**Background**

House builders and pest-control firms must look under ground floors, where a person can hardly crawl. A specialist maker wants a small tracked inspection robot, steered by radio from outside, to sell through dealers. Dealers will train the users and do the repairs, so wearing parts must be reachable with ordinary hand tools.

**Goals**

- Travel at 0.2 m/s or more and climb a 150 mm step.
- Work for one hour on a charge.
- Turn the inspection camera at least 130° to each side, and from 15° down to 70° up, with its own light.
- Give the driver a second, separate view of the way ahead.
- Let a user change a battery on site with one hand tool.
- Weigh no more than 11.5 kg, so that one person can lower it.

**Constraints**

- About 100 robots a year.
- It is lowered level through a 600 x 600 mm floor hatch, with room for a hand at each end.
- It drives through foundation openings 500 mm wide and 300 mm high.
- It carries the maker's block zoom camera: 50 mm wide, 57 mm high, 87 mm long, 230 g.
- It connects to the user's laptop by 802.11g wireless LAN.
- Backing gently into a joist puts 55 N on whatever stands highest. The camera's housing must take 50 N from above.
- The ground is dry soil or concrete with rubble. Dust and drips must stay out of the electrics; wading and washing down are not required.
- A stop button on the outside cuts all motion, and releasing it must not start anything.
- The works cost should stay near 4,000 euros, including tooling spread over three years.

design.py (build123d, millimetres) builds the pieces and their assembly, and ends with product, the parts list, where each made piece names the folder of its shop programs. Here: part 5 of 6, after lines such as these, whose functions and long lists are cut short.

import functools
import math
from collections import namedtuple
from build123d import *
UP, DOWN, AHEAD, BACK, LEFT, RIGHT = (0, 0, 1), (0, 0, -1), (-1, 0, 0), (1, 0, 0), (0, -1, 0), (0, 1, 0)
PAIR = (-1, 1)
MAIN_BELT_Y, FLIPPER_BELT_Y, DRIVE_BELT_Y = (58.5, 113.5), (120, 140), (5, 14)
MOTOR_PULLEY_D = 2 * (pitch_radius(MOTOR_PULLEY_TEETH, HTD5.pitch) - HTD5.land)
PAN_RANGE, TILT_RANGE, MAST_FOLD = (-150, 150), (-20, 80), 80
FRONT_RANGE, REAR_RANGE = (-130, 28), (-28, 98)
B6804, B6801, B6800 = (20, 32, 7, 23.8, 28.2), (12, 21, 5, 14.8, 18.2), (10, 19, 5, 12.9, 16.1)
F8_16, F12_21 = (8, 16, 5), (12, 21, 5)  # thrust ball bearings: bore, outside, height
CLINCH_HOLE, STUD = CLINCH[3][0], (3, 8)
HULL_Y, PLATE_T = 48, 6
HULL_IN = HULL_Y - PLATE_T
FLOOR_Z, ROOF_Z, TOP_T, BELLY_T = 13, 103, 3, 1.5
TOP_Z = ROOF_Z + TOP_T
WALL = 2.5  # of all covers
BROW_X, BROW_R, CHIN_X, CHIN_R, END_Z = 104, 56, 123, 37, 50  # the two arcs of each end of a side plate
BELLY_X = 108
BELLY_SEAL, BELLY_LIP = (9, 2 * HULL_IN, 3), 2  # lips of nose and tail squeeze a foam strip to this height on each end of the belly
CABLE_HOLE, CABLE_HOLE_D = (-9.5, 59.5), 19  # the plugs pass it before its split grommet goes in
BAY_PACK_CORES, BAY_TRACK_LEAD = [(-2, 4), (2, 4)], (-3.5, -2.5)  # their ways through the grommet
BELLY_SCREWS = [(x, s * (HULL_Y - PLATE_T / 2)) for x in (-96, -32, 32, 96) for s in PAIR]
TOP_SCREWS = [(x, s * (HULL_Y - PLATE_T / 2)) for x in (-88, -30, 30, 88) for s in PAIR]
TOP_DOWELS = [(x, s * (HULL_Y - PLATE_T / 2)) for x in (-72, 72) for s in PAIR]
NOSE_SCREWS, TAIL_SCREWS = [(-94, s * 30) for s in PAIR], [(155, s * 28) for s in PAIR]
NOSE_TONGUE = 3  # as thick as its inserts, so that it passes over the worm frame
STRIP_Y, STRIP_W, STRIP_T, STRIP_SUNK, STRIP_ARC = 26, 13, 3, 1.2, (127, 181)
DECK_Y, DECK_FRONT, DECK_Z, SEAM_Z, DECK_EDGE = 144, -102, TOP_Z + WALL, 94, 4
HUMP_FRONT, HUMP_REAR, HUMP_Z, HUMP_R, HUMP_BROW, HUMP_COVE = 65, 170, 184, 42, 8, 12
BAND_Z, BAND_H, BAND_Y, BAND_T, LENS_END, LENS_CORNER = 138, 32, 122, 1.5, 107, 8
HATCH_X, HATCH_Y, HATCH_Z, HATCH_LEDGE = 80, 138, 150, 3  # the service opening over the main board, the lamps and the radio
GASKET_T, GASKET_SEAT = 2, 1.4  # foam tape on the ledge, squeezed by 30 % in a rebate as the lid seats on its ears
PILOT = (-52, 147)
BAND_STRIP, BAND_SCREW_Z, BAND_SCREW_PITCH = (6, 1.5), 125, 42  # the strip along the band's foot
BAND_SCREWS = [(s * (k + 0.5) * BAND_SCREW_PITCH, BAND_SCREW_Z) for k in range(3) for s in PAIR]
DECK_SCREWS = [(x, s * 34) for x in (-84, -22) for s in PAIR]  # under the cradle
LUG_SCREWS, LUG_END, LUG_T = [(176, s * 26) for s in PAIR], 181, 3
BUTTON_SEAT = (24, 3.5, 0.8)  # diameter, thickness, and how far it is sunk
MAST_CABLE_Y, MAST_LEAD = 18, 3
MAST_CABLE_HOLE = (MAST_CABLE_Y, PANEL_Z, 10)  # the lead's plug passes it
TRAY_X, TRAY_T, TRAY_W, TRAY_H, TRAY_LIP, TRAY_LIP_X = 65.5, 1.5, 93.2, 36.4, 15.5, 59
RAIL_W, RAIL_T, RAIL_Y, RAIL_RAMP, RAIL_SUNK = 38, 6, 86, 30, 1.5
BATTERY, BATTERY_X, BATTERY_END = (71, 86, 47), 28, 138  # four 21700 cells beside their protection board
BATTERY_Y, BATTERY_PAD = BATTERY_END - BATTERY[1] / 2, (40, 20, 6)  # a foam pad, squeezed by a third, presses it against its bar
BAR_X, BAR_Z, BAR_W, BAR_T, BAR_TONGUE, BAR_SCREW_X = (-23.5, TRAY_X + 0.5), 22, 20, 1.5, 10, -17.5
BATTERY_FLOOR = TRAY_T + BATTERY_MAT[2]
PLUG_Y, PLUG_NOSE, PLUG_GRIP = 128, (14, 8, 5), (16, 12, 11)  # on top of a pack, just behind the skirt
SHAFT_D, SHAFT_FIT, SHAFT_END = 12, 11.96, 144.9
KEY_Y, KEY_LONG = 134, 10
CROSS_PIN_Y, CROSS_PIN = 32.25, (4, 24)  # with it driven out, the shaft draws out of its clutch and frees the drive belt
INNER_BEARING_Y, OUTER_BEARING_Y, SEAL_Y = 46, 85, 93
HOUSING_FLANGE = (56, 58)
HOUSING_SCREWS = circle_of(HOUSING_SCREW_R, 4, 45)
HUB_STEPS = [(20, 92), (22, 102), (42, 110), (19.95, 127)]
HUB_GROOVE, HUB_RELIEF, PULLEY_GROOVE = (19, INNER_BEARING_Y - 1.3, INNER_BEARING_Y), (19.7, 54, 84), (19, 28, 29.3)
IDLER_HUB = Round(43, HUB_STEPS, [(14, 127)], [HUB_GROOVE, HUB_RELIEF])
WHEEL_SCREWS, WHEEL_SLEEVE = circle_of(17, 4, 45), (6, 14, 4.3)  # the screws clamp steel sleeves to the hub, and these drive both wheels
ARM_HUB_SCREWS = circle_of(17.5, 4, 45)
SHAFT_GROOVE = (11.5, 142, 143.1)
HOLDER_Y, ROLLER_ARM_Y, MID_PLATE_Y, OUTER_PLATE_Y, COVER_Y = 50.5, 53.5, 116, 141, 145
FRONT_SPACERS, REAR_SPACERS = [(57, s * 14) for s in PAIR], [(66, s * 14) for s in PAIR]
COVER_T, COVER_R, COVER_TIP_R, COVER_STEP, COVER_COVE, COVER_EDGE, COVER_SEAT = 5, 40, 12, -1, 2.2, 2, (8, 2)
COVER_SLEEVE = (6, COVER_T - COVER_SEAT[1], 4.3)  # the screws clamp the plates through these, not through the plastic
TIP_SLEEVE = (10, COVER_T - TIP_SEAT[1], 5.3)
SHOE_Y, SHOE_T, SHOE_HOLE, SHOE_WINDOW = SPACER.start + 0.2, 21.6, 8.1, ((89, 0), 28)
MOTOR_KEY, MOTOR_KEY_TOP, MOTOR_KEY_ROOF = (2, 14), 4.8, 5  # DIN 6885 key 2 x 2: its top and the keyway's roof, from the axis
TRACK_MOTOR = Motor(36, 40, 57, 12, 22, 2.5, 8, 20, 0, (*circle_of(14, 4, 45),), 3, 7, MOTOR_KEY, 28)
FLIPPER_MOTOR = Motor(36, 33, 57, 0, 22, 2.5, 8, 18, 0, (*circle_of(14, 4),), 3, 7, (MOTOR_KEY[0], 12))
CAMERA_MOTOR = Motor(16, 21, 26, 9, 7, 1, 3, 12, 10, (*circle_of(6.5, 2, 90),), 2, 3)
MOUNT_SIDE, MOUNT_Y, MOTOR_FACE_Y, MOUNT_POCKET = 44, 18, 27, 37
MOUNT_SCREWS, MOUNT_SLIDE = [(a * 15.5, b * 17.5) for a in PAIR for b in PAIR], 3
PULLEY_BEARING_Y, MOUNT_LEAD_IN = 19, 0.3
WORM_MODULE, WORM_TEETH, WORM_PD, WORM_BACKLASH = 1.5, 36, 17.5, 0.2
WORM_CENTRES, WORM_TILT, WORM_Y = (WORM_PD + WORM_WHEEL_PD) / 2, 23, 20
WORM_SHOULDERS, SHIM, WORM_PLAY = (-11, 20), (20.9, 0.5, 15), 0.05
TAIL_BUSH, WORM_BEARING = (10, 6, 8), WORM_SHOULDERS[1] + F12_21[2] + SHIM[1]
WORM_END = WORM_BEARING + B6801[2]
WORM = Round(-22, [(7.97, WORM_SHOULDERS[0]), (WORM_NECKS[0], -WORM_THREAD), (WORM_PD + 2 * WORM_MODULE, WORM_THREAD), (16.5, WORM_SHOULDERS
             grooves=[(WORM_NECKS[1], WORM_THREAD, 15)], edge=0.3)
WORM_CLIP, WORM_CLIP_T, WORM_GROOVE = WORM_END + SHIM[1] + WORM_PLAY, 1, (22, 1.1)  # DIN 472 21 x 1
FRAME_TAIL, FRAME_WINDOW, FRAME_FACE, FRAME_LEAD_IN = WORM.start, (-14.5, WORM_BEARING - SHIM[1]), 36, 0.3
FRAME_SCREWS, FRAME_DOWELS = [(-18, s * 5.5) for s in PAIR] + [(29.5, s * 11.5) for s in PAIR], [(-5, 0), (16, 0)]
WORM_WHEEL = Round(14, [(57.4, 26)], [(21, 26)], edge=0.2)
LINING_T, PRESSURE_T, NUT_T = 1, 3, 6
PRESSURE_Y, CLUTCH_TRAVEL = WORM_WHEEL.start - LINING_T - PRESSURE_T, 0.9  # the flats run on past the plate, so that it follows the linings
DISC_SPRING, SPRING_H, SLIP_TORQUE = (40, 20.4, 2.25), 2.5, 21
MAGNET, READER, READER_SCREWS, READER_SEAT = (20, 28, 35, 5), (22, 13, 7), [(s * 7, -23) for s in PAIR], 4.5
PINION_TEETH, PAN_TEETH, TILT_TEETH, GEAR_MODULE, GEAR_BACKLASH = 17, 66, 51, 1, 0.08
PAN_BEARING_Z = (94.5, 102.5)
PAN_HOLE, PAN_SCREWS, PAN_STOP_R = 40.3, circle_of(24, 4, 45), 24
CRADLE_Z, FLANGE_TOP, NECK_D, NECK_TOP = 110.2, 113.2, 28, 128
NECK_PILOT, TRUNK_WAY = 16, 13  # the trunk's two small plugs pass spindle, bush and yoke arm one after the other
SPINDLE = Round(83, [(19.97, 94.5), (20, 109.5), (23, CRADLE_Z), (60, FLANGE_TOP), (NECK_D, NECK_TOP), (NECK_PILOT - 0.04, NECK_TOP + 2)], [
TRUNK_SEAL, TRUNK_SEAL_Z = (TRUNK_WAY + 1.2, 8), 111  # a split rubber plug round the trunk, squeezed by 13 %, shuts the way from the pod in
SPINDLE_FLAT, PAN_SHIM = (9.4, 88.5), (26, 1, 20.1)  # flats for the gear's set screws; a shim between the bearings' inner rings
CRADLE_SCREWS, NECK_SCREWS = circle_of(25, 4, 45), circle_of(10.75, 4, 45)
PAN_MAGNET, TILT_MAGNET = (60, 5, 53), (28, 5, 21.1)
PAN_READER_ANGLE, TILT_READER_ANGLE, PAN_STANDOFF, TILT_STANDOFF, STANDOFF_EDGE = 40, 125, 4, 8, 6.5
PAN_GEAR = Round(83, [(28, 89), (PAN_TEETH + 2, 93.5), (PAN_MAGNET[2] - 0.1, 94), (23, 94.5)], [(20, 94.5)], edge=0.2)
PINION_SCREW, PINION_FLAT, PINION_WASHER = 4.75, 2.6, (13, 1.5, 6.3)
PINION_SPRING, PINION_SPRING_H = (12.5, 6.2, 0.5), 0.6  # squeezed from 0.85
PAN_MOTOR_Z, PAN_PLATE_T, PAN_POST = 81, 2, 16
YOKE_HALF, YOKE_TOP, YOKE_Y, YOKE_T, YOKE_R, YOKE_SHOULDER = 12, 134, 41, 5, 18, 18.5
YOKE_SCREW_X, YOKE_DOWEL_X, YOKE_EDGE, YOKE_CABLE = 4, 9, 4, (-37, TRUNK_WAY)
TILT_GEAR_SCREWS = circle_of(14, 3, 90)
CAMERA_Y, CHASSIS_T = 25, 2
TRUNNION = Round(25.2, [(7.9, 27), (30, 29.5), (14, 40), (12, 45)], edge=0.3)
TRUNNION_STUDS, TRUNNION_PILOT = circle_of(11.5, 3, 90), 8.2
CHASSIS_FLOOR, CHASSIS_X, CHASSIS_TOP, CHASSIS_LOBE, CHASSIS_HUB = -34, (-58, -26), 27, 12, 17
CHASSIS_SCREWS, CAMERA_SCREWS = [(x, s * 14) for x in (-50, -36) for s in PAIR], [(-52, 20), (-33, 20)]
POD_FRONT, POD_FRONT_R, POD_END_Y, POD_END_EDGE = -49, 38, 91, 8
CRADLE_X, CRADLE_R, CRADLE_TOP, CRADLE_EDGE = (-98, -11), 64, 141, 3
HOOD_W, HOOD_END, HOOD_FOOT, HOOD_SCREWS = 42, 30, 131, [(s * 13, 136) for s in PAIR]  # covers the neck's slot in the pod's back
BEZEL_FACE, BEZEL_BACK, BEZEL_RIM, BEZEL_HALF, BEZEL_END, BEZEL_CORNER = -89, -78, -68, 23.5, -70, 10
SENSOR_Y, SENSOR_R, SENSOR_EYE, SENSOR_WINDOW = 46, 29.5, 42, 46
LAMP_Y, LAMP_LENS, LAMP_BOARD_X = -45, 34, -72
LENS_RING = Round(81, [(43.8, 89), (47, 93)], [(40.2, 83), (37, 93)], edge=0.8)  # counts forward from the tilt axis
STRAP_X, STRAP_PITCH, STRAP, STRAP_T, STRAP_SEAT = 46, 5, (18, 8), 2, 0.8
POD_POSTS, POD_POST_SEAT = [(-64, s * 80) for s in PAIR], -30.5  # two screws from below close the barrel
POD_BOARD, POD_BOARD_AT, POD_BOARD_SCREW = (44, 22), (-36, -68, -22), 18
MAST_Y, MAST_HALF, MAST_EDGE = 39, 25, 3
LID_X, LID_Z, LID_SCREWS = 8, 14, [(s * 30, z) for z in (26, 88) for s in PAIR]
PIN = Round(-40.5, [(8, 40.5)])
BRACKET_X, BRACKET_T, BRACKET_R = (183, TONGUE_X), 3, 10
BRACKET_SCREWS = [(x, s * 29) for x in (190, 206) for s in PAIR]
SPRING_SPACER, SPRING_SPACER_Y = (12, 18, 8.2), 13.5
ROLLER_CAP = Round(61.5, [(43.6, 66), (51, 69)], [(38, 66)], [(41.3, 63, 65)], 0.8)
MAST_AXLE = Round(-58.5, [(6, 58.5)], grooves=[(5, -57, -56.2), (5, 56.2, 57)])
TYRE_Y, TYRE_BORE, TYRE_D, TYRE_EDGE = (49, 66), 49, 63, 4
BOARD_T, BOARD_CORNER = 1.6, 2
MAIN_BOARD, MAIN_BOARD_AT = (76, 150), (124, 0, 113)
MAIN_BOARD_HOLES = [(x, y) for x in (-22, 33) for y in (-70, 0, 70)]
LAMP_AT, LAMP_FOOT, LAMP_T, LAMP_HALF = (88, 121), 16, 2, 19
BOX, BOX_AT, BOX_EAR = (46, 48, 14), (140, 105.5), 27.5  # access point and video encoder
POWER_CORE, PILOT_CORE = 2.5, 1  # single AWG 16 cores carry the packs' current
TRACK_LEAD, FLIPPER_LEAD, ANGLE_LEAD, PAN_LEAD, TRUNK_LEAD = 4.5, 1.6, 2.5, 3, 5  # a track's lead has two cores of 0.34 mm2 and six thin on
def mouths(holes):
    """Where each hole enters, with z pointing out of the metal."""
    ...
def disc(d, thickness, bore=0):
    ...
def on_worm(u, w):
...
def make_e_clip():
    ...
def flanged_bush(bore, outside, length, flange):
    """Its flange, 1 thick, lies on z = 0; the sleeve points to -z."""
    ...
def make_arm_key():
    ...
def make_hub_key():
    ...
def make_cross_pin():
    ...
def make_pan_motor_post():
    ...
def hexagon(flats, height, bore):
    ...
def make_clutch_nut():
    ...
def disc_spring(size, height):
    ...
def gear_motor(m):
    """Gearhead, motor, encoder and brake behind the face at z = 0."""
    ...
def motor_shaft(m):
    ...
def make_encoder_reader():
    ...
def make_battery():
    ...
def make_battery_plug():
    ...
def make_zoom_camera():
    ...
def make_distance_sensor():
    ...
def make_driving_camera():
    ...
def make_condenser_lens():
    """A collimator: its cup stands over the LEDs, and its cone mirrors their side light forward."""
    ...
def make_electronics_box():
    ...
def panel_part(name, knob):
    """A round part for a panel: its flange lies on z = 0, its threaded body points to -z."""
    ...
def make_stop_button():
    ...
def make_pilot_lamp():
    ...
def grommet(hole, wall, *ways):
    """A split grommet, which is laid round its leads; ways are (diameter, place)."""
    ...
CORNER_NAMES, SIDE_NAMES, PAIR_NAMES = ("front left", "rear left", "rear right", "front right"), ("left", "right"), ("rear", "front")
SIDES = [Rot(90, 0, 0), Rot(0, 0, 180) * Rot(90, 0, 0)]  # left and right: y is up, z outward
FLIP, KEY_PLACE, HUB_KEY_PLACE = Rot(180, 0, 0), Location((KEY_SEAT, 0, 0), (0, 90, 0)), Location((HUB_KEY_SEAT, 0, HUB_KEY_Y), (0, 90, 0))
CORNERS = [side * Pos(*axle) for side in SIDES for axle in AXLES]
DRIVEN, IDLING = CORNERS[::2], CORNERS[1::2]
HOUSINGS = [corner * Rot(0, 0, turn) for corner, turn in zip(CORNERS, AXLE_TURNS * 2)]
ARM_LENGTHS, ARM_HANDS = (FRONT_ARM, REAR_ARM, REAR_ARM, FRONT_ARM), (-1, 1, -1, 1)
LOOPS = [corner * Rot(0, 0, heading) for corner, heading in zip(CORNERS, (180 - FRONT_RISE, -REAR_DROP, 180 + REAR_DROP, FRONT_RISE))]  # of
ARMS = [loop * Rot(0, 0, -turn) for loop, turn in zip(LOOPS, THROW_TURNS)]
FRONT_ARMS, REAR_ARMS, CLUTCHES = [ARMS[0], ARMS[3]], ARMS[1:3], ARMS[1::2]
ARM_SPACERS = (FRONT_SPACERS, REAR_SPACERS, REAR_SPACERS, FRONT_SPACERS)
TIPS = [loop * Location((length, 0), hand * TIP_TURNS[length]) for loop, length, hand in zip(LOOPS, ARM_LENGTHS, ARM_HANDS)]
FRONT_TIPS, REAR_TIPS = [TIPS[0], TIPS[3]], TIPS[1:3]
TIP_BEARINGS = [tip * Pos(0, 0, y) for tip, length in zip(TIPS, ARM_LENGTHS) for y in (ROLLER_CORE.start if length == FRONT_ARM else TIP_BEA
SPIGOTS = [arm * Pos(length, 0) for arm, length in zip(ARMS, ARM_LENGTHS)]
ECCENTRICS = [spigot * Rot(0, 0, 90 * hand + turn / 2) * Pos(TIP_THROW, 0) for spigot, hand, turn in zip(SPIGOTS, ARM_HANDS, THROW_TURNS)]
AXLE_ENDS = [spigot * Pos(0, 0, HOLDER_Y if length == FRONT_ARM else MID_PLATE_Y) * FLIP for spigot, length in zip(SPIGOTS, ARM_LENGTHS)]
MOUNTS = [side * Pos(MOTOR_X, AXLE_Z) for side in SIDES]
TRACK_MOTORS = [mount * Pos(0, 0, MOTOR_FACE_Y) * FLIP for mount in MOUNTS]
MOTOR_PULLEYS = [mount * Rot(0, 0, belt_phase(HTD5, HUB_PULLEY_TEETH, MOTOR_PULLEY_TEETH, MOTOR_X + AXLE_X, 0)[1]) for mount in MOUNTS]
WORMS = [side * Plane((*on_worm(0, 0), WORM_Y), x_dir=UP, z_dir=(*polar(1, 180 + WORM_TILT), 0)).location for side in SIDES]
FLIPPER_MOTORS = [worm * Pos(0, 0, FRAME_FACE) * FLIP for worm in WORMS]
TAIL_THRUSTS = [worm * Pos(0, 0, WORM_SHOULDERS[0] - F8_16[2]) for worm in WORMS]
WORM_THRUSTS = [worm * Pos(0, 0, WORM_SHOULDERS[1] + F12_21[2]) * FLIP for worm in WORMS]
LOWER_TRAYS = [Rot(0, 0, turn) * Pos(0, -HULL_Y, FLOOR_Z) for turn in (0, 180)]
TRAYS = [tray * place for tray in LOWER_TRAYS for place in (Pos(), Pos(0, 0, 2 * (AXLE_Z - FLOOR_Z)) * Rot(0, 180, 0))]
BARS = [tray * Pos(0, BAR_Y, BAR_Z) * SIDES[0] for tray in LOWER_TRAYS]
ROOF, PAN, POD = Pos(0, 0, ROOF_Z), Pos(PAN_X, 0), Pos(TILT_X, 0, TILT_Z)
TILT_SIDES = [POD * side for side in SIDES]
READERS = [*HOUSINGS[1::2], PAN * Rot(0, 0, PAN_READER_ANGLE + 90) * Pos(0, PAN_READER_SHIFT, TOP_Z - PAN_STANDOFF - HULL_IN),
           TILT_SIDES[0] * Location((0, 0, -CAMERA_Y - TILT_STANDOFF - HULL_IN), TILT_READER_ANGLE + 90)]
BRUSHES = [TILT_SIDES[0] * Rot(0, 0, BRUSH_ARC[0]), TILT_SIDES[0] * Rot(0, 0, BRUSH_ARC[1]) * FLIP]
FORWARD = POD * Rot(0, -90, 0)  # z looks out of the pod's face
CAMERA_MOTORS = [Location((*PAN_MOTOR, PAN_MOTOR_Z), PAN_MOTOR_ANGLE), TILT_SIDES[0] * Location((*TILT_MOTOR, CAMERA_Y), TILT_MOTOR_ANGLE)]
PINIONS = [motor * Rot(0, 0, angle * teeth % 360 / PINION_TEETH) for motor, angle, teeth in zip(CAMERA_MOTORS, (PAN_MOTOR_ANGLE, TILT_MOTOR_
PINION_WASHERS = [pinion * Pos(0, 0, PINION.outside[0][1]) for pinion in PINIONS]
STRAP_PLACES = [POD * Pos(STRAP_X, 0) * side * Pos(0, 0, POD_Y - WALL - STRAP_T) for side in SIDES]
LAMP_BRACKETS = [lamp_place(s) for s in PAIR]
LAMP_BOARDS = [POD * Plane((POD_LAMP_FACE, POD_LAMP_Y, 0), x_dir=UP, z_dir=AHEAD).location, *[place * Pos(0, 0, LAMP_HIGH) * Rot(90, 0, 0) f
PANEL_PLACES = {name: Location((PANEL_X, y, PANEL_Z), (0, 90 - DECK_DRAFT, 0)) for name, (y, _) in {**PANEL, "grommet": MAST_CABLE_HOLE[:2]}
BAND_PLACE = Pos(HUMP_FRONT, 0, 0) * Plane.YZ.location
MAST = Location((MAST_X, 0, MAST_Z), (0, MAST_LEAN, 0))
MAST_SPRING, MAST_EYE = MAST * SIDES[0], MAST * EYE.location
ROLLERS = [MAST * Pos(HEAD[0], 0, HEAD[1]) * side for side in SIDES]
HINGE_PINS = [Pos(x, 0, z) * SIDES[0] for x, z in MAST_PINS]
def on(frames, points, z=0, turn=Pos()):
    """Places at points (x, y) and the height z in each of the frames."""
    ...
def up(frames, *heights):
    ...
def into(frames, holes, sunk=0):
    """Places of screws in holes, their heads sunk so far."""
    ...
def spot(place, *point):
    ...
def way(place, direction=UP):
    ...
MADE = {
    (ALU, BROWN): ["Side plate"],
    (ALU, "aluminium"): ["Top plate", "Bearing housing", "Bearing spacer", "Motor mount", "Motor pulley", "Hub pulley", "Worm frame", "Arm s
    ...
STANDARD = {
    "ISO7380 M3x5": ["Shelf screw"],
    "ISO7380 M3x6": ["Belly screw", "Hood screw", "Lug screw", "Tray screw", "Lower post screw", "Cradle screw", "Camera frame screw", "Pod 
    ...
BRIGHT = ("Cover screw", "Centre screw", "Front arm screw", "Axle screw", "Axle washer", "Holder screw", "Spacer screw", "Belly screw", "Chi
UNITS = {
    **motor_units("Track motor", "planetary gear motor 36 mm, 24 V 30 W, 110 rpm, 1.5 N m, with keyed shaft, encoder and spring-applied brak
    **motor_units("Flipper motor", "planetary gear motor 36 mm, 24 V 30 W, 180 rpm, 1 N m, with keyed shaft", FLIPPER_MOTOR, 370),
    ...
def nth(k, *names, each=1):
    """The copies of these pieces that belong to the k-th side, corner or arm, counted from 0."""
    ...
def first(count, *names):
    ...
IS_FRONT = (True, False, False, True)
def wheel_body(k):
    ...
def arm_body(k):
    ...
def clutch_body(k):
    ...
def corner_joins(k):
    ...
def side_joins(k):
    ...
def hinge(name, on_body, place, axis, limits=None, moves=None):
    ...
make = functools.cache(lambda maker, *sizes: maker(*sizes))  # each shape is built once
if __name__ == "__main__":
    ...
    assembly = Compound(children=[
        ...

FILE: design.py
        Pos(0, 0, FLOOR_Z - BELLY_T) * make_belly_plate(),  # Belly plate-1
        *[Pos(s * (BELLY_X - BELLY_SEAL[0] / 2), 0, FLOOR_Z) * make(make_belly_seal) for s in PAIR],  # Belly seal
        ROOF * make_top_plate(),  # Top plate-1
        *[p * make(dowel, 3, 8) for p in on([Pos(), Rot(0, 0, 180)], [p for p in TOP_DOWELS if p[1] < 0], TOP_Z - 8)],  # Hull dowel
        Pos(0, 0, TOP_Z) * make_cover_seal(),  # Cover seal-1
        Pos() * make_nose(),  # Nose-1
        Pos() * make_tail(),  # Tail-1
        *[Location((-BROW_X, s * STRIP_Y, END_Z), (90, 0, 0)) * make(make_nose_strip) for s in PAIR],  # Nose strip
        Pos() * make_deck(),  # Deck-1
        Pos() * make_service_lid(),  # Service lid-1
        Pos() * hatch_rim(GASKET_T),  # Lid gasket-1
        *[p * make(insert, HATCH_LEDGE) for holes in HATCH_INSERTS for p in mouths(holes)],  # Hatch insert
        *[p * screw("ISO10642 M3x6") for holes in HATCH_HOLES for p in mouths(holes)],  # Hatch screw
        BAND_PLACE * Pos(0, BAND_Z) * make_band(),  # Band-1
        BAND_PLACE * Pos(0, BAND_SCREW_Z, -BAND_STRIP[1]) * make_band_strip(),  # Band strip-1
        *[p * screw("ISO7045 M2x8") for p in on([BAND_PLACE], BAND_SCREWS, -BAND_STRIP[1], FLIP)],  # Band screw
        *[p * make(hexagon, 4, 1.6, 2) for p in on([BAND_PLACE], BAND_SCREWS, lean(0, 1, WALL, BAND_SCREW_Z + 1)[0])],  # Band nut
        *[p * make(make_lamp_lens) for p in (Pos(), Pos(0, 0, 2 * BAND_Z) * FLIP)],  # Lamp lens
        *[p * make(make_skirt) for p in SIDES],  # Skirt
        *[p * make(make_tray) for p in TRAYS],  # Tray
        *[p * make(make_slide_rail) for p in TRAYS],  # Slide rail
        *[p * make(make_battery_guide) for p in LOWER_TRAYS],  # Battery guide
        *[p * make(make_battery_bar) for p in BARS],  # Battery bar
        *[p * make(clinch_nut) for p in into(LOWER_TRAYS, BAR_NUT)],  # Bar nut
        *[p * screw("ISO7380 M3x6") for p in on(BARS, [(BAR_SCREW_X, 0)], BAR_T)],  # Bar screw
        *[p * make(make_battery) for p in on(LOWER_TRAYS, [(BATTERY_X, HULL_Y - BATTERY_Y)], BATTERY_FLOOR)],  # Battery
        *[p * make(make_battery_plug) for p in on(LOWER_TRAYS, [(BATTERY_X, HULL_Y - PLUG_Y)], BATTERY_FLOOR + BATTERY[2])],  # Battery plug
        *[p * make(make_battery_mat) for p in up(LOWER_TRAYS, TRAY_T)],  # Battery mat
        *[p * make(make_battery_pad) for p in on(SIDES, [(BATTERY_X, FLOOR_Z + TRAY_LIP + 14)], HULL_Y)],  # Battery pad
        *[p * make(grommet, CABLE_HOLE_D, PLATE_T, (TRACK_LEAD, BAY_TRACK_LEAD), *[(POWER_CORE, core) for core in BAY_PACK_CORES]) for p in on(SIDES, [CABLE_HOLE], HULL_IN)],  # Bay grommet
        *[p * screw("ISO7380 M3x6") for p in on([Pos()], BELLY_SCREWS, FLOOR_Z - BELLY_T, FLIP)],  # Belly screw
        *[p * screw("ISO7380 M3x8") for s in PAIR for p in mouths(end_screw_holes(s))],  # Chin screw
        *[p * screw("ISO10642 M3x8") for p in on([Pos()], TOP_SCREWS, TOP_Z)],  # Top screw
        *[p * screw("ISO10642 M3x6") for p in on([Pos()], NOSE_SCREWS + TAIL_SCREWS, TOP_Z)],  # End screw
        *[p * make(insert, NOSE_TONGUE) for p in on([ROOF], NOSE_SCREWS + TAIL_SCREWS)],  # End insert
        *[p * screw("ISO10642 M3x6") for p in on([Pos()], DECK_SCREWS, DECK_Z)],  # Deck screw
        *[p * screw("ISO7380 M3x6") for p in on([Pos()], LUG_SCREWS, TOP_Z + LUG_T)],  # Lug screw
        *[p * screw("ISO7380 M3x6") for p in on(SIDES, TRAY_SCREWS, HULL_Y + TRAY_T)],  # Tray screw
        *[p * make(clinch_nut) for p in into(TRAYS, RAIL_NUTS)],  # Rail nut
        *[p * make(clinch_nut) for p in into(LOWER_TRAYS, GUIDE_NUTS)],  # Guide nut
        *[p * screw("ISO10642 M3x8") for tray in TRAYS for p in into([tray], RAIL_HOLES, RAIL_SUNK)[:4]],  # Rail screw
        *[p * screw("ISO10642 M3x10") for tray in LOWER_TRAYS for p in into([tray], RAIL_HOLES, RAIL_SUNK)[4:]],  # Guide screw

        *[p * make(make_bearing_housing) for p in HOUSINGS],  # Bearing housing
        *[p * screw("ISO4762 M4x16") for p in on(HOUSINGS, HOUSING_SCREWS, HOUSING_FLANGE[1])],  # Housing screw
        *[p * make(outer_ring, B6804) for p in up(CORNERS, INNER_BEARING_Y, OUTER_BEARING_Y)],  # Hub bearing outer ring
        *[p * make(inner_ring, B6804) for p in up(CORNERS, INNER_BEARING_Y, OUTER_BEARING_Y)],  # Hub bearing inner ring
        *[p * make(make_bearing_spacer) for p in CORNERS],  # Bearing spacer
        *[p * make(make_shaft_seal) for p in up(CORNERS, SEAL_Y)],  # Shaft seal
        *[p * make(make_drive_hub) for p in DRIVEN],  # Drive hub
        *[p * make(make_idler_hub) for p in IDLING],  # Idler hub
        *[p * make(circlip, HUB_GROOVE[0], 1.2, 4, 2.6, 2, 4, 3.6) for p in up(CORNERS, INNER_BEARING_Y - 1.2)],  # Hub circlip
        *[p * make(disc, 14, 12, SHAFT_D) for p in up(IDLING, IDLER_HUB.start)],  # Inner shaft bush
        *[p * make(flanged_bush, SHAFT_D, 14, 12, 20) for p in up(CORNERS, HUB_STEPS[-1][1])],  # Outer shaft bush
        *[p * make(make_arm_bush) for p in (CORNERS[0], CORNERS[3])],  # Arm bush
        *[p * make(make_guide_ring) for p in CORNERS[1:3]],  # Guide ring
        *[p * make(make_main_wheel) for p in CORNERS],  # Main wheel
        *[p * make(make_flipper_wheel) for p in CORNERS],  # Flipper wheel
        *[p * make(disc, *WHEEL_SLEEVE) for p in on(CORNERS, WHEEL_SCREWS, HUB_STEPS[2][1])],  # Wheel sleeve
        *[p * screw("ISO7380 M4x20") for p in into(CORNERS, FLIPPER_WHEEL_HOLES[0])],  # Wheel screw
        *[p * make(make_main_belt) for p in up(DRIVEN, sum(MAIN_BELT_Y) / 2)],  # Main belt

        *[p * make(make_motor_mount) for p in MOUNTS],  # Motor mount
        *[p * screw("ISO4762 M3x12") for p in on(MOUNTS, MOUNT_SCREWS, HULL_Y)],  # Mount screw
        *[p * make(gear_motor, TRACK_MOTOR) for p in TRACK_MOTORS],  # Track motor
        *[p * Pos(0, 0, MOTOR_FACE_Y) * FLIP * make(motor_shaft, TRACK_MOTOR) for p in MOTOR_PULLEYS],  # Track motor shaft
        *[p * screw("ISO7380 M3x14") for p in on(MOUNTS, TRACK_MOTOR.screws, MOUNT_Y, FLIP)],  # Track motor screw
        *[p * make(outer_ring, B6801) for p in up(MOUNTS, PULLEY_BEARING_Y)],  # Pulley bearing outer ring
        *[p * make(inner_ring, B6801) for p in up(MOUNTS, PULLEY_BEARING_Y)],  # Pulley bearing inner ring
        *[p * make(make_motor_pulley) for p in MOTOR_PULLEYS],  # Motor pulley
        *[p * screw("ISO4026 M3x4") for p in into(MOTOR_PULLEYS, MOTOR_PULLEY_TAP, MOTOR_PULLEY_D / 2 - MOTOR_KEY_TOP - 4)],  # Motor pulley screw
        *[p * make(make_hub_pulley) for p in DRIVEN],  # Hub pulley
        *[p * HUB_KEY_PLACE * make(make_hub_key) for p in DRIVEN],  # Hub key
        *[p * make(circlip, HUB_GROOVE[0], 1.2, 4, 2.6, 2, 4, 3.6) for p in up(DRIVEN, PULLEY_GROOVE[1])],  # Pulley circlip
        *[p * screw("ISO4026 M4x6") for p in into(DRIVEN, HUB_PULLEY_TAP, -0.1)],  # Hub pulley screw
        *[p * make(make_drive_belt) for p in up(DRIVEN, sum(DRIVE_BELT_Y) / 2)],  # Drive belt

        *[p * make(make_flipper_shaft) for p in CLUTCHES],  # Flipper shaft
        *[p * Location((CROSS_PIN[1] / 2, 0, 0), (0, 90, 0)) * make(make_cross_pin) for p in up(CLUTCHES, CROSS_PIN_Y)],  # Cross pin
        *[p * make(make_clutch_hub) for p in CLUTCHES],  # Clutch hub
        *[p * Rot(0, 0, 90 + WORM_TILT) * make(make_worm_wheel) for p in IDLING],  # Worm wheel
        *[p * make(make_friction_lining) for p in up(CLUTCHES, WORM_WHEEL.start - LINING_T, WORM_WHEEL.outside[0][1])],  # Friction lining
        *[p * make(make_pressure_plate) for p in up(CLUTCHES, PRESSURE_Y)],  # Pressure plate
        *[p * FLIP * make(disc_spring, DISC_SPRING, SPRING_H) for p in up(CLUTCHES, PRESSURE_Y)],  # Disc spring
        *[p * make(make_clutch_nut) for p in up(CLUTCHES, PRESSURE_Y - SPRING_H - NUT_T)],  # Clutch nut
        *[p * make(disc, MAGNET[1], MAGNET[3], MAGNET[0]) for p in up(CLUTCHES, MAGNET[2])],  # Encoder magnet
        *[p * make(make_encoder_reader) for p in READERS],  # Encoder reader
        *[p * screw("ISO7380 M3x10") for p in on(READERS[:2] + READERS[3:], READER_SCREWS, HULL_IN - READER_SEAT, FLIP)],  # Reader screw
        *[p * make(make_worm_frame) for p in WORMS],  # Worm frame
        *[p * screw("ISO10642 M4x12") for p in into(SIDES, SIDE_FRAME_HOLES)],  # Frame screw
        *[p * make(dowel, 4, 10) for p in on(SIDES, [on_worm(*p) for p in FRAME_DOWELS], HULL_Y - 10)],  # Frame dowel
        *[p * make(make_worm) for p in WORMS],  # Worm
        *[p * make(disc, *TAIL_BUSH) for p in up(WORMS, WORM.start)],  # Worm tail bush
        *[p * make(thrust_washer, F8_16) for p in TAIL_THRUSTS],  # Worm tail thrust washer
        *[p * make(thrust_race, F8_16) for p in TAIL_THRUSTS],  # Worm tail thrust race
        *[p * make(thrust_washer, F12_21) for p in WORM_THRUSTS],  # Worm thrust washer
        *[p * make(thrust_race, F12_21) for p in WORM_THRUSTS],  # Worm thrust race
        *[p * make(outer_ring, B6801) for p in up(WORMS, WORM_BEARING)],  # Worm bearing outer ring
        *[p * make(inner_ring, B6801) for p in up(WORMS, WORM_BEARING)],  # Worm bearing inner ring
        *[p * make(disc, *SHIM) for p in up(WORMS, WORM_BEARING - SHIM[1])],  # Worm shim
        *[p * make(disc, *SHIM) for p in up(WORMS, WORM_END)],  # Worm end shim
        *[p * make(bore_circlip, WORM_GROOVE[0], WORM_CLIP_T, 4.2, 2.4, 2, 4.8) for p in up(WORMS, WORM_CLIP)],  # Worm circlip
        *[p * make(gear_motor, FLIPPER_MOTOR) for p in FLIPPER_MOTORS],  # Flipper motor
        *[p * make(motor_shaft, FLIPPER_MOTOR) for p in FLIPPER_MOTORS],  # Flipper motor shaft
        *[p * screw("ISO7380 M3x16") for p in on(WORMS, FRAME_MOTOR_SCREWS, FRAME_WINDOW[1], FLIP)],  # Flipper motor screw

        *[p * KEY_PLACE * make(make_arm_key) for p in up(ARMS, KEY_Y)],  # Arm key
        *[p * make(make_arm_hub) for p in ARMS],  # Arm hub
        *[p * make(circlip, SHAFT_GROOVE[0], 1, 3.3, 1.8, 1.7, 3.4, 3.3) for p in up(ARMS, SHAFT_GROOVE[1])],  # Shaft circlip
        *[p * make(make_front_arm_plate) for p in up(FRONT_ARMS, OUTER_PLATE_Y)],  # Front arm plate
        *[p * make(make_rear_arm_plate) for p in up(REAR_ARMS, OUTER_PLATE_Y)],  # Rear arm plate
        *[p * screw("ISO10642 M3x10") for p in on(ARMS, ARM_HUB_SCREWS, COVER_Y)],  # Arm hub screw
        *[p * make(make_front_inner_plate) for p in up(FRONT_ARMS, MID_PLATE_Y)],  # Front inner plate
        *[p * make(make_rear_inner_plate) for p in up(REAR_ARMS, MID_PLATE_Y)],  # Rear inner plate
        *[p * make(make_arm_spacer) for arm, points in zip(ARMS, ARM_SPACERS) for p in on([arm], points)],  # Arm spacer
        *[p * screw("ISO10642 M4x10") for arm, points in zip(ARMS, ARM_SPACERS) for p in on([arm], points, MID_PLATE_Y, FLIP)],  # Spacer screw
        *[p * make(make_front_shoe) for p in up(FRONT_ARMS, SHOE_Y)],  # Front shoe
        *[p * make(make_rear_shoe) for p in up(REAR_ARMS, SHOE_Y)],  # Rear shoe
        *[p * make(make_roller_arm) for p in up(FRONT_ARMS, ROLLER_ARM_Y)],  # Roller arm
        *[p * make(make_roller_holder) for p in up(FRONT_ARMS, HOLDER_Y)],  # Roller holder
        *[p * screw("ISO10642 M3x6") for p in into(up(FRONT_ARMS, HOLDER_Y), HOLDER_HOLES[0])],  # Holder screw
        *[p * make(make_roller_axle) for p in ECCENTRICS[::3]],  # Roller axle
        *[p * make(make_roller_core) for p in FRONT_TIPS],  # Roller core
        *[p * make(make_roller_sleeve) for p in FRONT_TIPS],  # Roller sleeve
        *[p * make(make_tip_axle) for p in ECCENTRICS[1:3]],  # Tip axle
        *[p * make(make_tip_wheel) for p in REAR_TIPS],  # Tip wheel
        *[p * make(outer_ring, B6800) for p in TIP_BEARINGS],  # Tip bearing outer ring
        *[p * make(inner_ring, B6800) for p in TIP_BEARINGS],  # Tip bearing inner ring
        *[p * make(disc, 9, 0.8, 4.3) for p in AXLE_ENDS],  # Axle washer
        *[p * screw("ISO7380 M4x10") for p in up(AXLE_ENDS, 0.8)],  # Axle screw
        *[p * make(make_front_belt) for p in up(LOOPS[3:], -sum(FLIPPER_BELT_Y) / 2, sum(FLIPPER_BELT_Y) / 2)],  # Front belt
        *[p * make(make_rear_belt) for p in up(LOOPS[1:2], sum(FLIPPER_BELT_Y) / 2, -sum(FLIPPER_BELT_Y) / 2)],  # Rear belt
        ARMS[0] * Pos(0, 0, COVER_Y) * make_front_left_cover(),  # Front left cover-1
        ARMS[1] * Pos(0, 0, COVER_Y) * make_rear_left_cover(),  # Rear left cover-1
        ARMS[2] * Pos(0, 0, COVER_Y) * make_rear_right_cover(),  # Rear right cover-1
        ARMS[3] * Pos(0, 0, COVER_Y) * make_front_right_cover(),  # Front right cover-1
        *[p * make(disc, *COVER_SLEEVE) for arm, length, hand in zip(ARMS, ARM_LENGTHS, ARM_HANDS) for p in on([arm], cover_screws(length, hand), COVER_Y)],  # Cover sleeve
        *[p * screw("ISO7380 M4x14") for arm, length, hand in zip(ARMS, ARM_LENGTHS, ARM_HANDS) for p in on([arm], cover_screws(length, hand)[:1], COVER_Y + COVER_T - COVER_SEAT[1])],  # Cover screw
        *[p * make(disc, *TIP_SLEEVE) for p in up(SPIGOTS, COVER_Y)],  # Tip sleeve
        *[p * make(make_tip_screw) for p in up(SPIGOTS, COVER_Y + TIP_SLEEVE[1])],  # Tip screw
        *[p * screw("ISO7380 M4x8") for p in up(FRONT_ARMS, COVER_Y + COVER_T - COVER_SEAT[1])],  # Centre screw
        *[arm * Pos(*FRONT_SPACERS[hand < 0], COVER_Y) * screw("ISO7380 M4x10") for arm, hand in zip(FRONT_ARMS, PAIR)],  # Front arm screw
        *[arm * Pos(*REAR_SPACERS[hand > 0], COVER_Y) * screw("ISO7380 M4x10") for arm, hand in zip(REAR_ARMS, PAIR)],  # Rear arm screw

        PAN * make_pan_housing(),  # Pan housing-1
        *[p * screw("ISO10642 M3x6") for p in on([PAN], PAN_SCREWS, TOP_Z)],  # Pan housing screw
        *[p * make(outer_ring, B6804) for p in up([PAN], *PAN_BEARING_Z)],  # Pan bearing outer ring
        *[p * make(inner_ring, B6804) for p in up([PAN], *PAN_BEARING_Z)],  # Pan bearing inner ring
        PAN * Pos(0, 0, PAN_BEARING_Z[1] - PAN_SHIM[1]) * disc(*PAN_SHIM),  # Pan shim-1
        PAN * make_pan_spindle(),  # Pan spindle-1
        PAN * make_pan_gear(),  # Pan gear-1
        *[p * screw("ISO4026 M3x4") for holes in PAN_GEAR_HOLES[:2] for p in into([PAN], holes, PAN_GEAR.outside[0][0] / 2 - SPINDLE_FLAT[0] - 4)],  # Pan gear screw
        *[PAN * Pos(s * PAN_STOP_R, 0, z) * make(dowel, 3, 8) for s, z in zip(PAIR, (ROOF_Z - 8, PAN_GEAR.outside[0][1]))],  # Pan stop
        PAN * Pos(0, 0, PAN_GEAR.outside[1][1]) * disc(*PAN_MAGNET),  # Pan magnet-1
        *[p * make(disc, CLINCH_HOLE, PAN_STANDOFF, 3) for p in on(READERS[2:3], READER_SCREWS, HULL_IN + PAN_STANDOFF, FLIP)],  # Pan standoff
        *[p * screw("ISO7380 M3x8") for p in on(READERS[2:3], READER_SCREWS, HULL_IN - READER_SEAT, FLIP)],  # Pan reader screw
        PAN * Pos(0, 0, TRUNK_SEAL_Z) * make_trunk_seal(),  # Trunk seal-1
        CAMERA_MOTORS[0] * make_pan_motor_plate(),  # Pan motor plate-1
        *[p * make(make_pan_motor_post) for p in on([Pos()], PAN_POSTS, PAN_MOTOR_Z + PAN_PLATE_T)],  # Pan motor post
        *[p * screw("ISO10642 M3x8") for p in on([Pos()], PAN_POSTS, TOP_Z)],  # Upper post screw
        *[p * screw("ISO7380 M3x6") for p in on([Pos()], PAN_POSTS, PAN_MOTOR_Z, FLIP)],  # Lower post screw
        *[p * make(gear_motor, CAMERA_MOTOR) for p in CAMERA_MOTORS],  # Camera motor
        *[p * make(motor_shaft, CAMERA_MOTOR) for p in PINIONS],  # Camera motor shaft
        *[p * screw("ISO4762 M2x4") for p in on(CAMERA_MOTORS, CAMERA_MOTOR.screws, PAN_PLATE_T)],  # Camera motor screw
        *[p * make(make_pinion_hub) for p in PINIONS],  # Pinion hub
        *[p * make(make_pinion) for p in PINIONS],  # Pinion
        *[p * make(make_pinion_washer) for p in PINION_WASHERS],  # Pinion washer
        *[p * make(disc_spring, PINION_SPRING, PINION_SPRING_H) for p in up(PINION_WASHERS, PINION_WASHER[1])],  # Pinion spring
        *[p * make(hexagon, 10, 3, 6) for p in up(PINION_WASHERS, PINION_WASHER[1] + PINION_SPRING_H)],  # Pinion nut
        *[p * screw("ISO4026 M3x3") for p in into(PINIONS, PINION_TAP, 0.125)],  # Pinion screw
        Pos() * make_cradle(),  # Cradle-1
        *[p * screw("ISO7380 M3x6") for p in on([PAN], CRADLE_SCREWS, CRADLE_SEAT)],  # Cradle screw
        Pos() * make_pod_hood(),  # Pod hood-1

        *[Location((CRADLE_X[1], y, z), (0, 90, 0)) * make(insert) for y, z in HOOD_SCREWS],  # Cradle insert
        *[Location((CRADLE_X[1] + WALL, y, z), (0, 90, 0)) * screw("ISO7380 M3x6") for y, z in HOOD_SCREWS],  # Hood screw
        PAN * Pos(0, 0, NECK_TOP) * make_yoke_base(),  # Yoke base-1
        *[p * screw("ISO4762 M3x10") for p in on([PAN], NECK_SCREWS, YOKE_TOP)],  # Neck screw
        TILT_SIDES[0] * Pos(0, 0, YOKE_Y) * make_left_yoke_arm(),  # Left yoke arm-1
        TILT_SIDES[0] * Pos(0, 0, -YOKE_Y - YOKE_T) * make_right_yoke_arm(),  # Right yoke arm-1
        *[p * screw("ISO7380 M3x10") for z, turn in ((1, Pos()), (-1, FLIP)) for p in on(TILT_SIDES[:1], YOKE_SCREWS, z * (YOKE_Y + YOKE_T), turn)],  # Yoke screw
        *[p * make(dowel, 3, 10) for z in (YOKE_Y + YOKE_T - 10, -YOKE_Y - YOKE_T) for p in on(TILT_SIDES[:1], YOKE_DOWELS, z)],  # Yoke dowel
        PAN * Pos(0, 0, SPINDLE.outside[-1][1]) * disc(NECK_PILOT - 0.05, YOKE_TOP - SPINDLE.outside[-1][1], TRUNK_WAY),  # Cable bush-1
        TILT_SIDES[0] * Pos(YOKE_FOOT[0], YOKE_CABLE[0], YOKE_Y) * grommet(YOKE_CABLE[1], YOKE_T, (2 * TRUNK_LEAD, (0, 0))),  # Yoke grommet-1
        TILT_SIDES[0] * make_tilt_gear(),  # Tilt gear-1
        *[p * screw("ISO7380 M3x10") for p in on(TILT_SIDES[:1], TILT_GEAR_SCREWS, YOKE_Y + YOKE_T)],  # Tilt gear screw
        TILT_SIDES[0] * Pos(0, 0, -YOKE_Y) * disc(*TILT_MAGNET),  # Tilt magnet-1
        *[p * make(disc, CLINCH_HOLE, TILT_STANDOFF, 3) for p in on(READERS[3:], READER_SCREWS, HULL_IN + TILT_STANDOFF, FLIP)],  # Tilt standoff
        *[p * make(outer_ring, B6801) for p in up(TILT_SIDES, TRUNNION.outside[2][1])],  # Tilt bearing outer ring
        *[p * make(inner_ring, B6801) for p in up(TILT_SIDES, TRUNNION.outside[2][1])],  # Tilt bearing inner ring
        *[p * make(make_trunnion) for p in TILT_SIDES],  # Trunnion
        *[p * make(dowel, *STUD) for p in on(TILT_SIDES, TRUNNION_STUDS, CAMERA_Y)],  # Trunnion stud
        *[p * make(hexagon, 5.5, 2.4, 3) for p in into(TILT_SIDES, TRUNNION_HOLES)],  # Trunnion nut

        POD * make_camera_frame(),  # Camera frame-1
        POD * make_zoom_camera(),  # Zoom camera-1
        POD * make_distance_sensor(),  # Distance sensor-1
        *[p * screw("ISO7380 M3x8") for p in on(TILT_SIDES[:1], CAMERA_SCREWS, CAMERA_Y + CHASSIS_T + LAMP_T)],  # Camera screw
        *[p * screw("ISO7380 M3x8") for p in on(TILT_SIDES[:1], CAMERA_SCREWS, -CAMERA_Y - CHASSIS_T - 2, FLIP)],  # Sensor screw
        POD * make_pod_lower_shell(),  # Pod lower shell-1
        POD * make_pod_upper_shell(),  # Pod upper shell-1
        *[p * make(make_slot_brush) for p in BRUSHES],  # Slot brush
        *[p * make(insert) for p in on([POD], CHASSIS_SCREWS, CHASSIS_FLOOR) + on([POD], POD_BOARD_SCREWS, POD_BOARD_AT[2])],  # Pod insert
        *[p * screw("ISO7380 M3x6") for p in on([POD], CHASSIS_SCREWS, CHASSIS_FLOOR + CHASSIS_T)],  # Camera frame screw
        POD * Pos(POD_BOARD_AT) * make_pod_board(),  # Pod board-1
        *[p * screw("ISO7380 M3x6") for p in on([POD], POD_BOARD_SCREWS, POD_BOARD_AT[2] + BOARD_T)],  # Pod board screw
        *[p * make(make_shell_strap) for p in STRAP_PLACES],  # Shell strap
        *[p * screw("ISO7045 M2x4") for p in on(STRAP_PLACES, [(0, t * STRAP_PITCH) for t in PAIR], STRAP_T + WALL - STRAP_SEAT)],  # Shell screw
        *[p * make(insert) for p in on([POD], POD_POSTS, 0, FLIP)],  # Barrel insert
        *[p * screw("ISO4762 M3x35") for p in on([POD], POD_POSTS, POD_POST_SEAT, FLIP)],  # Barrel screw
        *[POD * Pos(POD_FRONT, 0) * side * Pos(0, 0, POD_END_Y) * make(make_pod_disc) for side in SIDES],  # Pod disc
        POD * make_bezel(),  # Bezel-1
        FORWARD * make_lens_ring(),  # Lens ring-1
        FORWARD * Pos(0, 0, LENS_RING.start) * make_camera_window(),  # Camera window-1
        FORWARD * Pos(0, SENSOR_Y, -BEZEL_BACK) * make_sensor_window(),  # Sensor window-1
        FORWARD * Pos(0, LAMP_Y, -BEZEL_FACE - 3) * make_condenser_lens(),  # Condenser lens-1
        POD * make_pod_lamp_bracket(),  # Pod lamp bracket-1
        *[p * make(make_lamp_board) for p in LAMP_BOARDS],  # Lamp board
        *[p * make(clinch_nut) for p in on(LAMP_BOARDS, LAMP_HOLES, -LAMP_T, FLIP)],  # Lamp nut
        *[p * screw("ISO7380 M3x6") for p in on(LAMP_BOARDS, LAMP_HOLES, BOARD_T)],  # Lamp screw

        Pos() * make_mast_bracket(),  # Mast bracket-1
        *[p * make(clinch_nut, 4) for p in into([ROOF], TOP_NUTS)],  # Bracket nut
        *[p * screw("ISO7380 M4x8") for p in on([Pos()], BRACKET_SCREWS, TOP_Z + BRACKET_T)],  # Bracket screw
        *[p * make(make_hinge_pin) for p in HINGE_PINS],  # Hinge pin
        *[pin * turn * Pos(0, 0, BRACKET_T - PIN.start) * screw("ISO7380 M4x8") for pin in HINGE_PINS for turn in (Pos(), FLIP)],  # Hinge screw
        *[MAST * side * Pos(0, 0, MAST_Y) * make(flanged_bush, 8, 10, 7.5, 15) for side in SIDES],  # Hinge bush
        MAST_SPRING * make_mast_spring(),  # Mast spring-1
        *[MAST * side * Pos(0, 0, SPRING_SPACER_Y) * make(disc, *SPRING_SPACER) for side in SIDES],  # Spring spacer
        MAST * make_mast_shell(),  # Mast shell-1
        MAST * make_mast_lid(),  # Mast lid-1
        *[MAST * Location((LID_X, y, z), (0, 90, 0)) * make(insert) for y, z in LID_SCREWS],  # Mast insert
        *[MAST * Location((LID_SEAT, y, z), (0, 90, 0)) * screw("ISO4762 M3x12") for y, z in LID_SCREWS],  # Lid screw
        MAST_EYE * make_driving_camera(),  # Driving camera-1
        MAST_EYE * make_camera_ring(),  # Camera ring-1
        ROLLERS[0] * make_mast_axle(),  # Mast axle-1
        *[p * make(make_roller_hub) for p in ROLLERS],  # Roller hub
        *[p * make(make_tyre) for p in ROLLERS],  # Tyre
        *[p * make(make_roller_cap) for p in ROLLERS],  # Roller cap
        *[p * make(make_cap_ring) for p in up(ROLLERS, sum(ROLLER_CAP.grooves[0][1:]) / 2)],  # Cap ring
        *[p * make(make_e_clip) for p in up(ROLLERS, MAST_AXLE.grooves[1][2] - 0.7)],  # Roller clip

        Pos(MAIN_BOARD_AT) * make_main_board(),  # Main board-1
        *[p * make(disc, CLINCH_HOLE, 10, 3) for p in into([ROOF], TOP_STANDOFFS, TOP_T)],  # Board standoff
        *[p * screw("ISO7380 M3x6") for p in on([Pos(MAIN_BOARD_AT)], MAIN_BOARD_HOLES, BOARD_T)],  # Board screw
        Pos(BOX_AT[0], -BOX_AT[1], TOP_Z) * make(make_electronics_box),  # Access point-1
        Pos(*BOX_AT, TOP_Z) * make(make_electronics_box),  # Video encoder-1
        *[p * screw("ISO7380 M3x5") for p in on([Pos()], BOX_SCREWS + LAMP_SCREWS, TOP_Z + LAMP_T)],  # Shelf screw
        *[p * make(make_lamp_bracket) for p in LAMP_BRACKETS],  # Lamp bracket
        Pos(0, 0, TOP_Z) * make_cable_comb(),  # Cable comb-1
        Location((HUMP_FRONT + BAND_T + 1, *PILOT), (0, -90, 0)) * make_pilot_lamp(),  # Pilot lamp-1
        PANEL_PLACES["switch"] * panel_part("switch", 1.5),  # Main switch-1
        PANEL_PLACES["fuse"] * panel_part("fuse", 6),  # Fuse holder-1
        PANEL_PLACES["socket"] * panel_part("socket", 5),  # Charging socket-1
        BUTTON * make_stop_button(),  # Stop button-1
        *[p * make(hexagon, 19, 2.5, 16) for p in (PANEL_PLACES["switch"] * Pos(0, 0, -WALL - 2.5), BUTTON * Location((0, 0, -BUTTON_SEAT[1] - 2.5), 30))],  # Switch nut
        *[PANEL_PLACES[name] * Pos(0, 0, -WALL - 2) * make(hexagon, 14, 2, 12) for name in ("fuse", "socket")],  # Socket nut
        PANEL_PLACES["grommet"] * Pos(0, 0, -WALL) * grommet(MAST_CABLE_HOLE[2], WALL, (MAST_LEAD, (0, 0))),  # Cover grommet-1
    ])

    TRACKS = ("left track", "left idler", "right track", "right idler")  # the hinges of the four corners
    product = {
        "name": "Tracked underfloor inspection robot",
        "yearly": 100,
        "pieces": {
            **{name: {"folder": name.lower().replace(" ", "_"), "material": material, "finish": finish} for (material, finish), names in MADE.items() for name in names},
            **{name: {"bought": size, **({"finish": "stainless steel"} if name in BRIGHT else {})} for size, names in STANDARD.items() for name in names},
            **UNITS,
        },
        "bodies": {
            "hull": ["Side plate-1", "Side plate-2"],
            **{f"{name} wheel": wheel_body(k) for k, name in enumerate(CORNER_NAMES)},
            **{f"{name} track motor": nth(k, "Track motor shaft", "Motor pulley", "Motor pulley screw", "Pulley bearing inner ring") for k, name in enumerate(SIDE_NAMES)},
            "rear flippers": clutch_body(0) + arm_body(1) + arm_body(2),
            "front flippers": clutch_body(1) + arm_body(0) + arm_body(3),
            **{f"{name} worm": nth(k, "Worm", "Flipper motor shaft", "Worm bearing inner ring", "Worm thrust race", "Worm tail thrust race") for k, name in enumerate(PAIR_NAMES)},
            **{f"{name} tip": nth(k // 2, *(("Roller core", "Roller sleeve") if IS_FRONT[k] else ("Tip wheel",))) + nth(k, "Tip bearing outer ring", each=2) for k, name in enumerate(CORNER_NAMES)},
            "turret": ["Pan stop-2", *first(1, "Pan spindle", "Pan shim", "Pan gear", "Cradle", "Pod hood", "Yoke base", "Left yoke arm", "Right yoke arm", "Tilt gear", "Cable bush", "Yoke grommet"),
                       *first(1, "Pan magnet", "Tilt magnet", "Trunk seal"),
                       *first(2, "Pan gear screw", "Pan bearing inner ring", "Tilt bearing outer ring", "Cradle insert", "Hood screw"),
                       *first(3, "Tilt gear screw"), *first(4, "Cradle screw", "Neck screw", "Yoke screw", "Yoke dowel")],
            "pod": ["Camera motor-2", *nth(1, "Camera motor screw", each=2), "Encoder reader-4", *nth(2, "Reader screw", each=2), *first(2, "Tilt standoff", "Slot brush"),
                    *first(6, "Trunnion stud", "Trunnion nut", "Pod insert"), *first(4, "Camera frame screw", "Shell screw"),
                    *first(1, "Camera frame", "Zoom camera", "Distance sensor", "Pod lower shell", "Pod upper shell", "Pod board", "Bezel", "Lens ring", "Camera window", "Sensor window", "Condenser lens", "Lamp board", "Pod lamp bracket"),
                    *first(2, "Trunnion", "Tilt bearing inner ring", "Camera screw", "Sensor screw", "Pod board screw", "Pod disc", "Shell strap", "Barrel insert", "Barrel screw", "Lamp nut", "Lamp screw")],
            **{f"{name} motor": nth(k, "Camera motor shaft", "Pinion hub", "Pinion", "Pinion washer", "Pinion spring", "Pinion nut", "Pinion screw") for k, name in enumerate(("pan", "tilt"))},
            "mast": first(1, "Mast shell", "Mast lid", "Driving camera", "Camera ring", "Mast axle") + first(2, "Hinge bush", "Roller clip") + first(4, "Mast insert", "Lid screw"),
            **{f"{name} ceiling roller": nth(k, "Roller hub", "Tyre", "Roller cap", "Cap ring") for k, name in enumerate(SIDE_NAMES)},
        },
        "joins": [
            *[join for k in range(4) for join in corner_joins(k)], *side_joins(0), *side_joins(1),
            *[[nut, host, "press"] for nuts, host in (
                (first(6, "Board standoff") + first(4, "Bracket nut"), "Top plate-1"), (first(12, "Hatch insert"), "Deck-1"), (first(6, "Pod insert"), "Pod lower shell-1"),
                (first(6, "Trunnion stud"), "Camera frame-1"), (first(2, "Lamp nut"), "Pod lamp bracket-1"), (first(4, "Mast insert"), "Mast shell-1"),
                (["Trunk seal-1"], "Pan spindle-1")) for nut in nuts],
            *[[f"{a}-1", f"{b}-1", "glue"] for a, b in (("Band", "Deck"), ("Pilot lamp", "Band"), ("Bezel", "Pod lower shell"), ("Lens ring", "Bezel"), ("Camera window", "Lens ring"),
                                                        ("Sensor window", "Bezel"), ("Condenser lens", "Bezel"), ("Cable bush", "Yoke base"), ("Cable comb", "Top plate"),
                                                        ("Cover seal", "Top plate"), ("Lid gasket", "Deck"), ("Pan magnet", "Pan gear"), ("Tilt magnet", "Right yoke arm"))],
        ],
        "joints": [
            *[hinge(name, "hull", CORNERS[k], LEFT, moves=f"{CORNER_NAMES[k]} wheel") for k, name in enumerate(TRACKS)],
            *[hinge(f"{name} track motor", "hull", MOUNTS[k], LEFT) for k, name in enumerate(SIDE_NAMES)],
            hinge("front flippers", "hull", CORNERS[0], RIGHT, FRONT_RANGE),
            hinge("rear flippers", "hull", CORNERS[1], RIGHT, REAR_RANGE),
            *[hinge(f"{name} worm", "hull", WORMS[k], way(WORMS[k])) for k, name in enumerate(PAIR_NAMES)],
            *[hinge(f"{name} tip", f"{PAIR_NAMES[IS_FRONT[k]]} flippers", TIPS[k] * Pos(0, 0, sum(FLIPPER_BELT_Y) / 2), LEFT) for k, name in enumerate(CORNER_NAMES)],
            hinge("pan", "hull", PAN * ROOF, UP, PAN_RANGE, "turret"),
            hinge("tilt", "turret", POD, RIGHT, TILT_RANGE, "pod"),
            hinge("pan motor", "hull", PINIONS[0], UP),
            hinge("tilt motor", "pod", PINIONS[1], RIGHT),
            hinge("mast fold", "hull", MAST, RIGHT, (0, MAST_FOLD), "mast"),
            *[hinge(f"{name} ceiling roller", "mast", ROLLERS[k] * Pos(0, 0, sum(TYRE_Y) / 2), LEFT) for k, name in enumerate(SIDE_NAMES)],
        ],
        "couples": [
            *[{"follows": TRACKS[k + 1], "drive": TRACKS[k], "between": nth(k // 2, "Main wheel", each=2)[::-1], "belt": f"Main belt-{k // 2 + 1}"} for k in (0, 2)],
            *[{"follows": f"{name} track motor", "drive": f"{name} track", "between": nth(k, "Motor pulley", "Hub pulley"), "belt": f"Drive belt-{k + 1}"} for k, name in enumerate(SIDE_NAMES)],
            *[{"follows": f"{name} tip", "drive": TRACKS[k], "between": nth(k // 2, "Roller core" if IS_FRONT[k] else "Tip wheel") + nth(k, "Flipper wheel"),
               "belt": f"{PAIR_NAMES[IS_FRONT[k]].capitalize()} belt-{k // 2 + 1}"} for k, name in enumerate(CORNER_NAMES)],
            *[{"follows": f"{name} worm", "drive": f"{name} flippers", "ratio": -PAIR[k] * WORM_TEETH, "between": nth(k, "Worm", "Worm wheel")} for k, name in enumerate(PAIR_NAMES)],
            {"follows": "pan motor", "drive": "pan", "ratio": -PAN_TEETH / PINION_TEETH, "between": ["Pinion-1", "Pan gear-1"]},
            {"follows": "tilt motor", "drive": "tilt", "ratio": TILT_TEETH / PINION_TEETH, "between": ["Pinion-2", "Tilt gear-1"]},
        ],
        "drives": [
            *[{"joint": f"{name} track", "by": nth(k, "Track motor", "Track motor shaft"), "rated": 3.2, "peak": 7.5, "speed": 290} for k, name in enumerate(SIDE_NAMES)],
            *[{"joint": f"{name} flippers", "by": nth(k, "Flipper motor", "Flipper motor shaft"), "rated": 14, "peak": 20, "speed": 30} for k, name in enumerate(PAIR_NAMES)],
            {"joint": "pan", "by": nth(0, "Camera motor", "Camera motor shaft"), "rated": 1, "peak": 1.8, "speed": 46},
            {"joint": "tilt", "by": nth(1, "Camera motor", "Camera motor shaft"), "rated": 0.8, "peak": 1.4, "speed": 60},
        ],
        "tools": [{"on": "Lens ring-1", "at": spot(FORWARD, 0, 0, LENS_RING.outside[-1][1]), "payload_kg": 0}],
        "stops": [{"joint": "mast fold", "at": angle, "between": ["Mast shell-1", "Hinge pin-2"]} for angle in (0, MAST_FOLD)],
        "bends": [[brush, "Pan spindle-1"] for brush in first(2, "Slot brush")],
        "springs": [{"copy": "Mast spring-1", "from": ["hull", spot(MAST_SPRING, *SPRING_TIPS[0])], "to": ["mast", spot(MAST_SPRING, *SPRING_TIPS[1])]}],
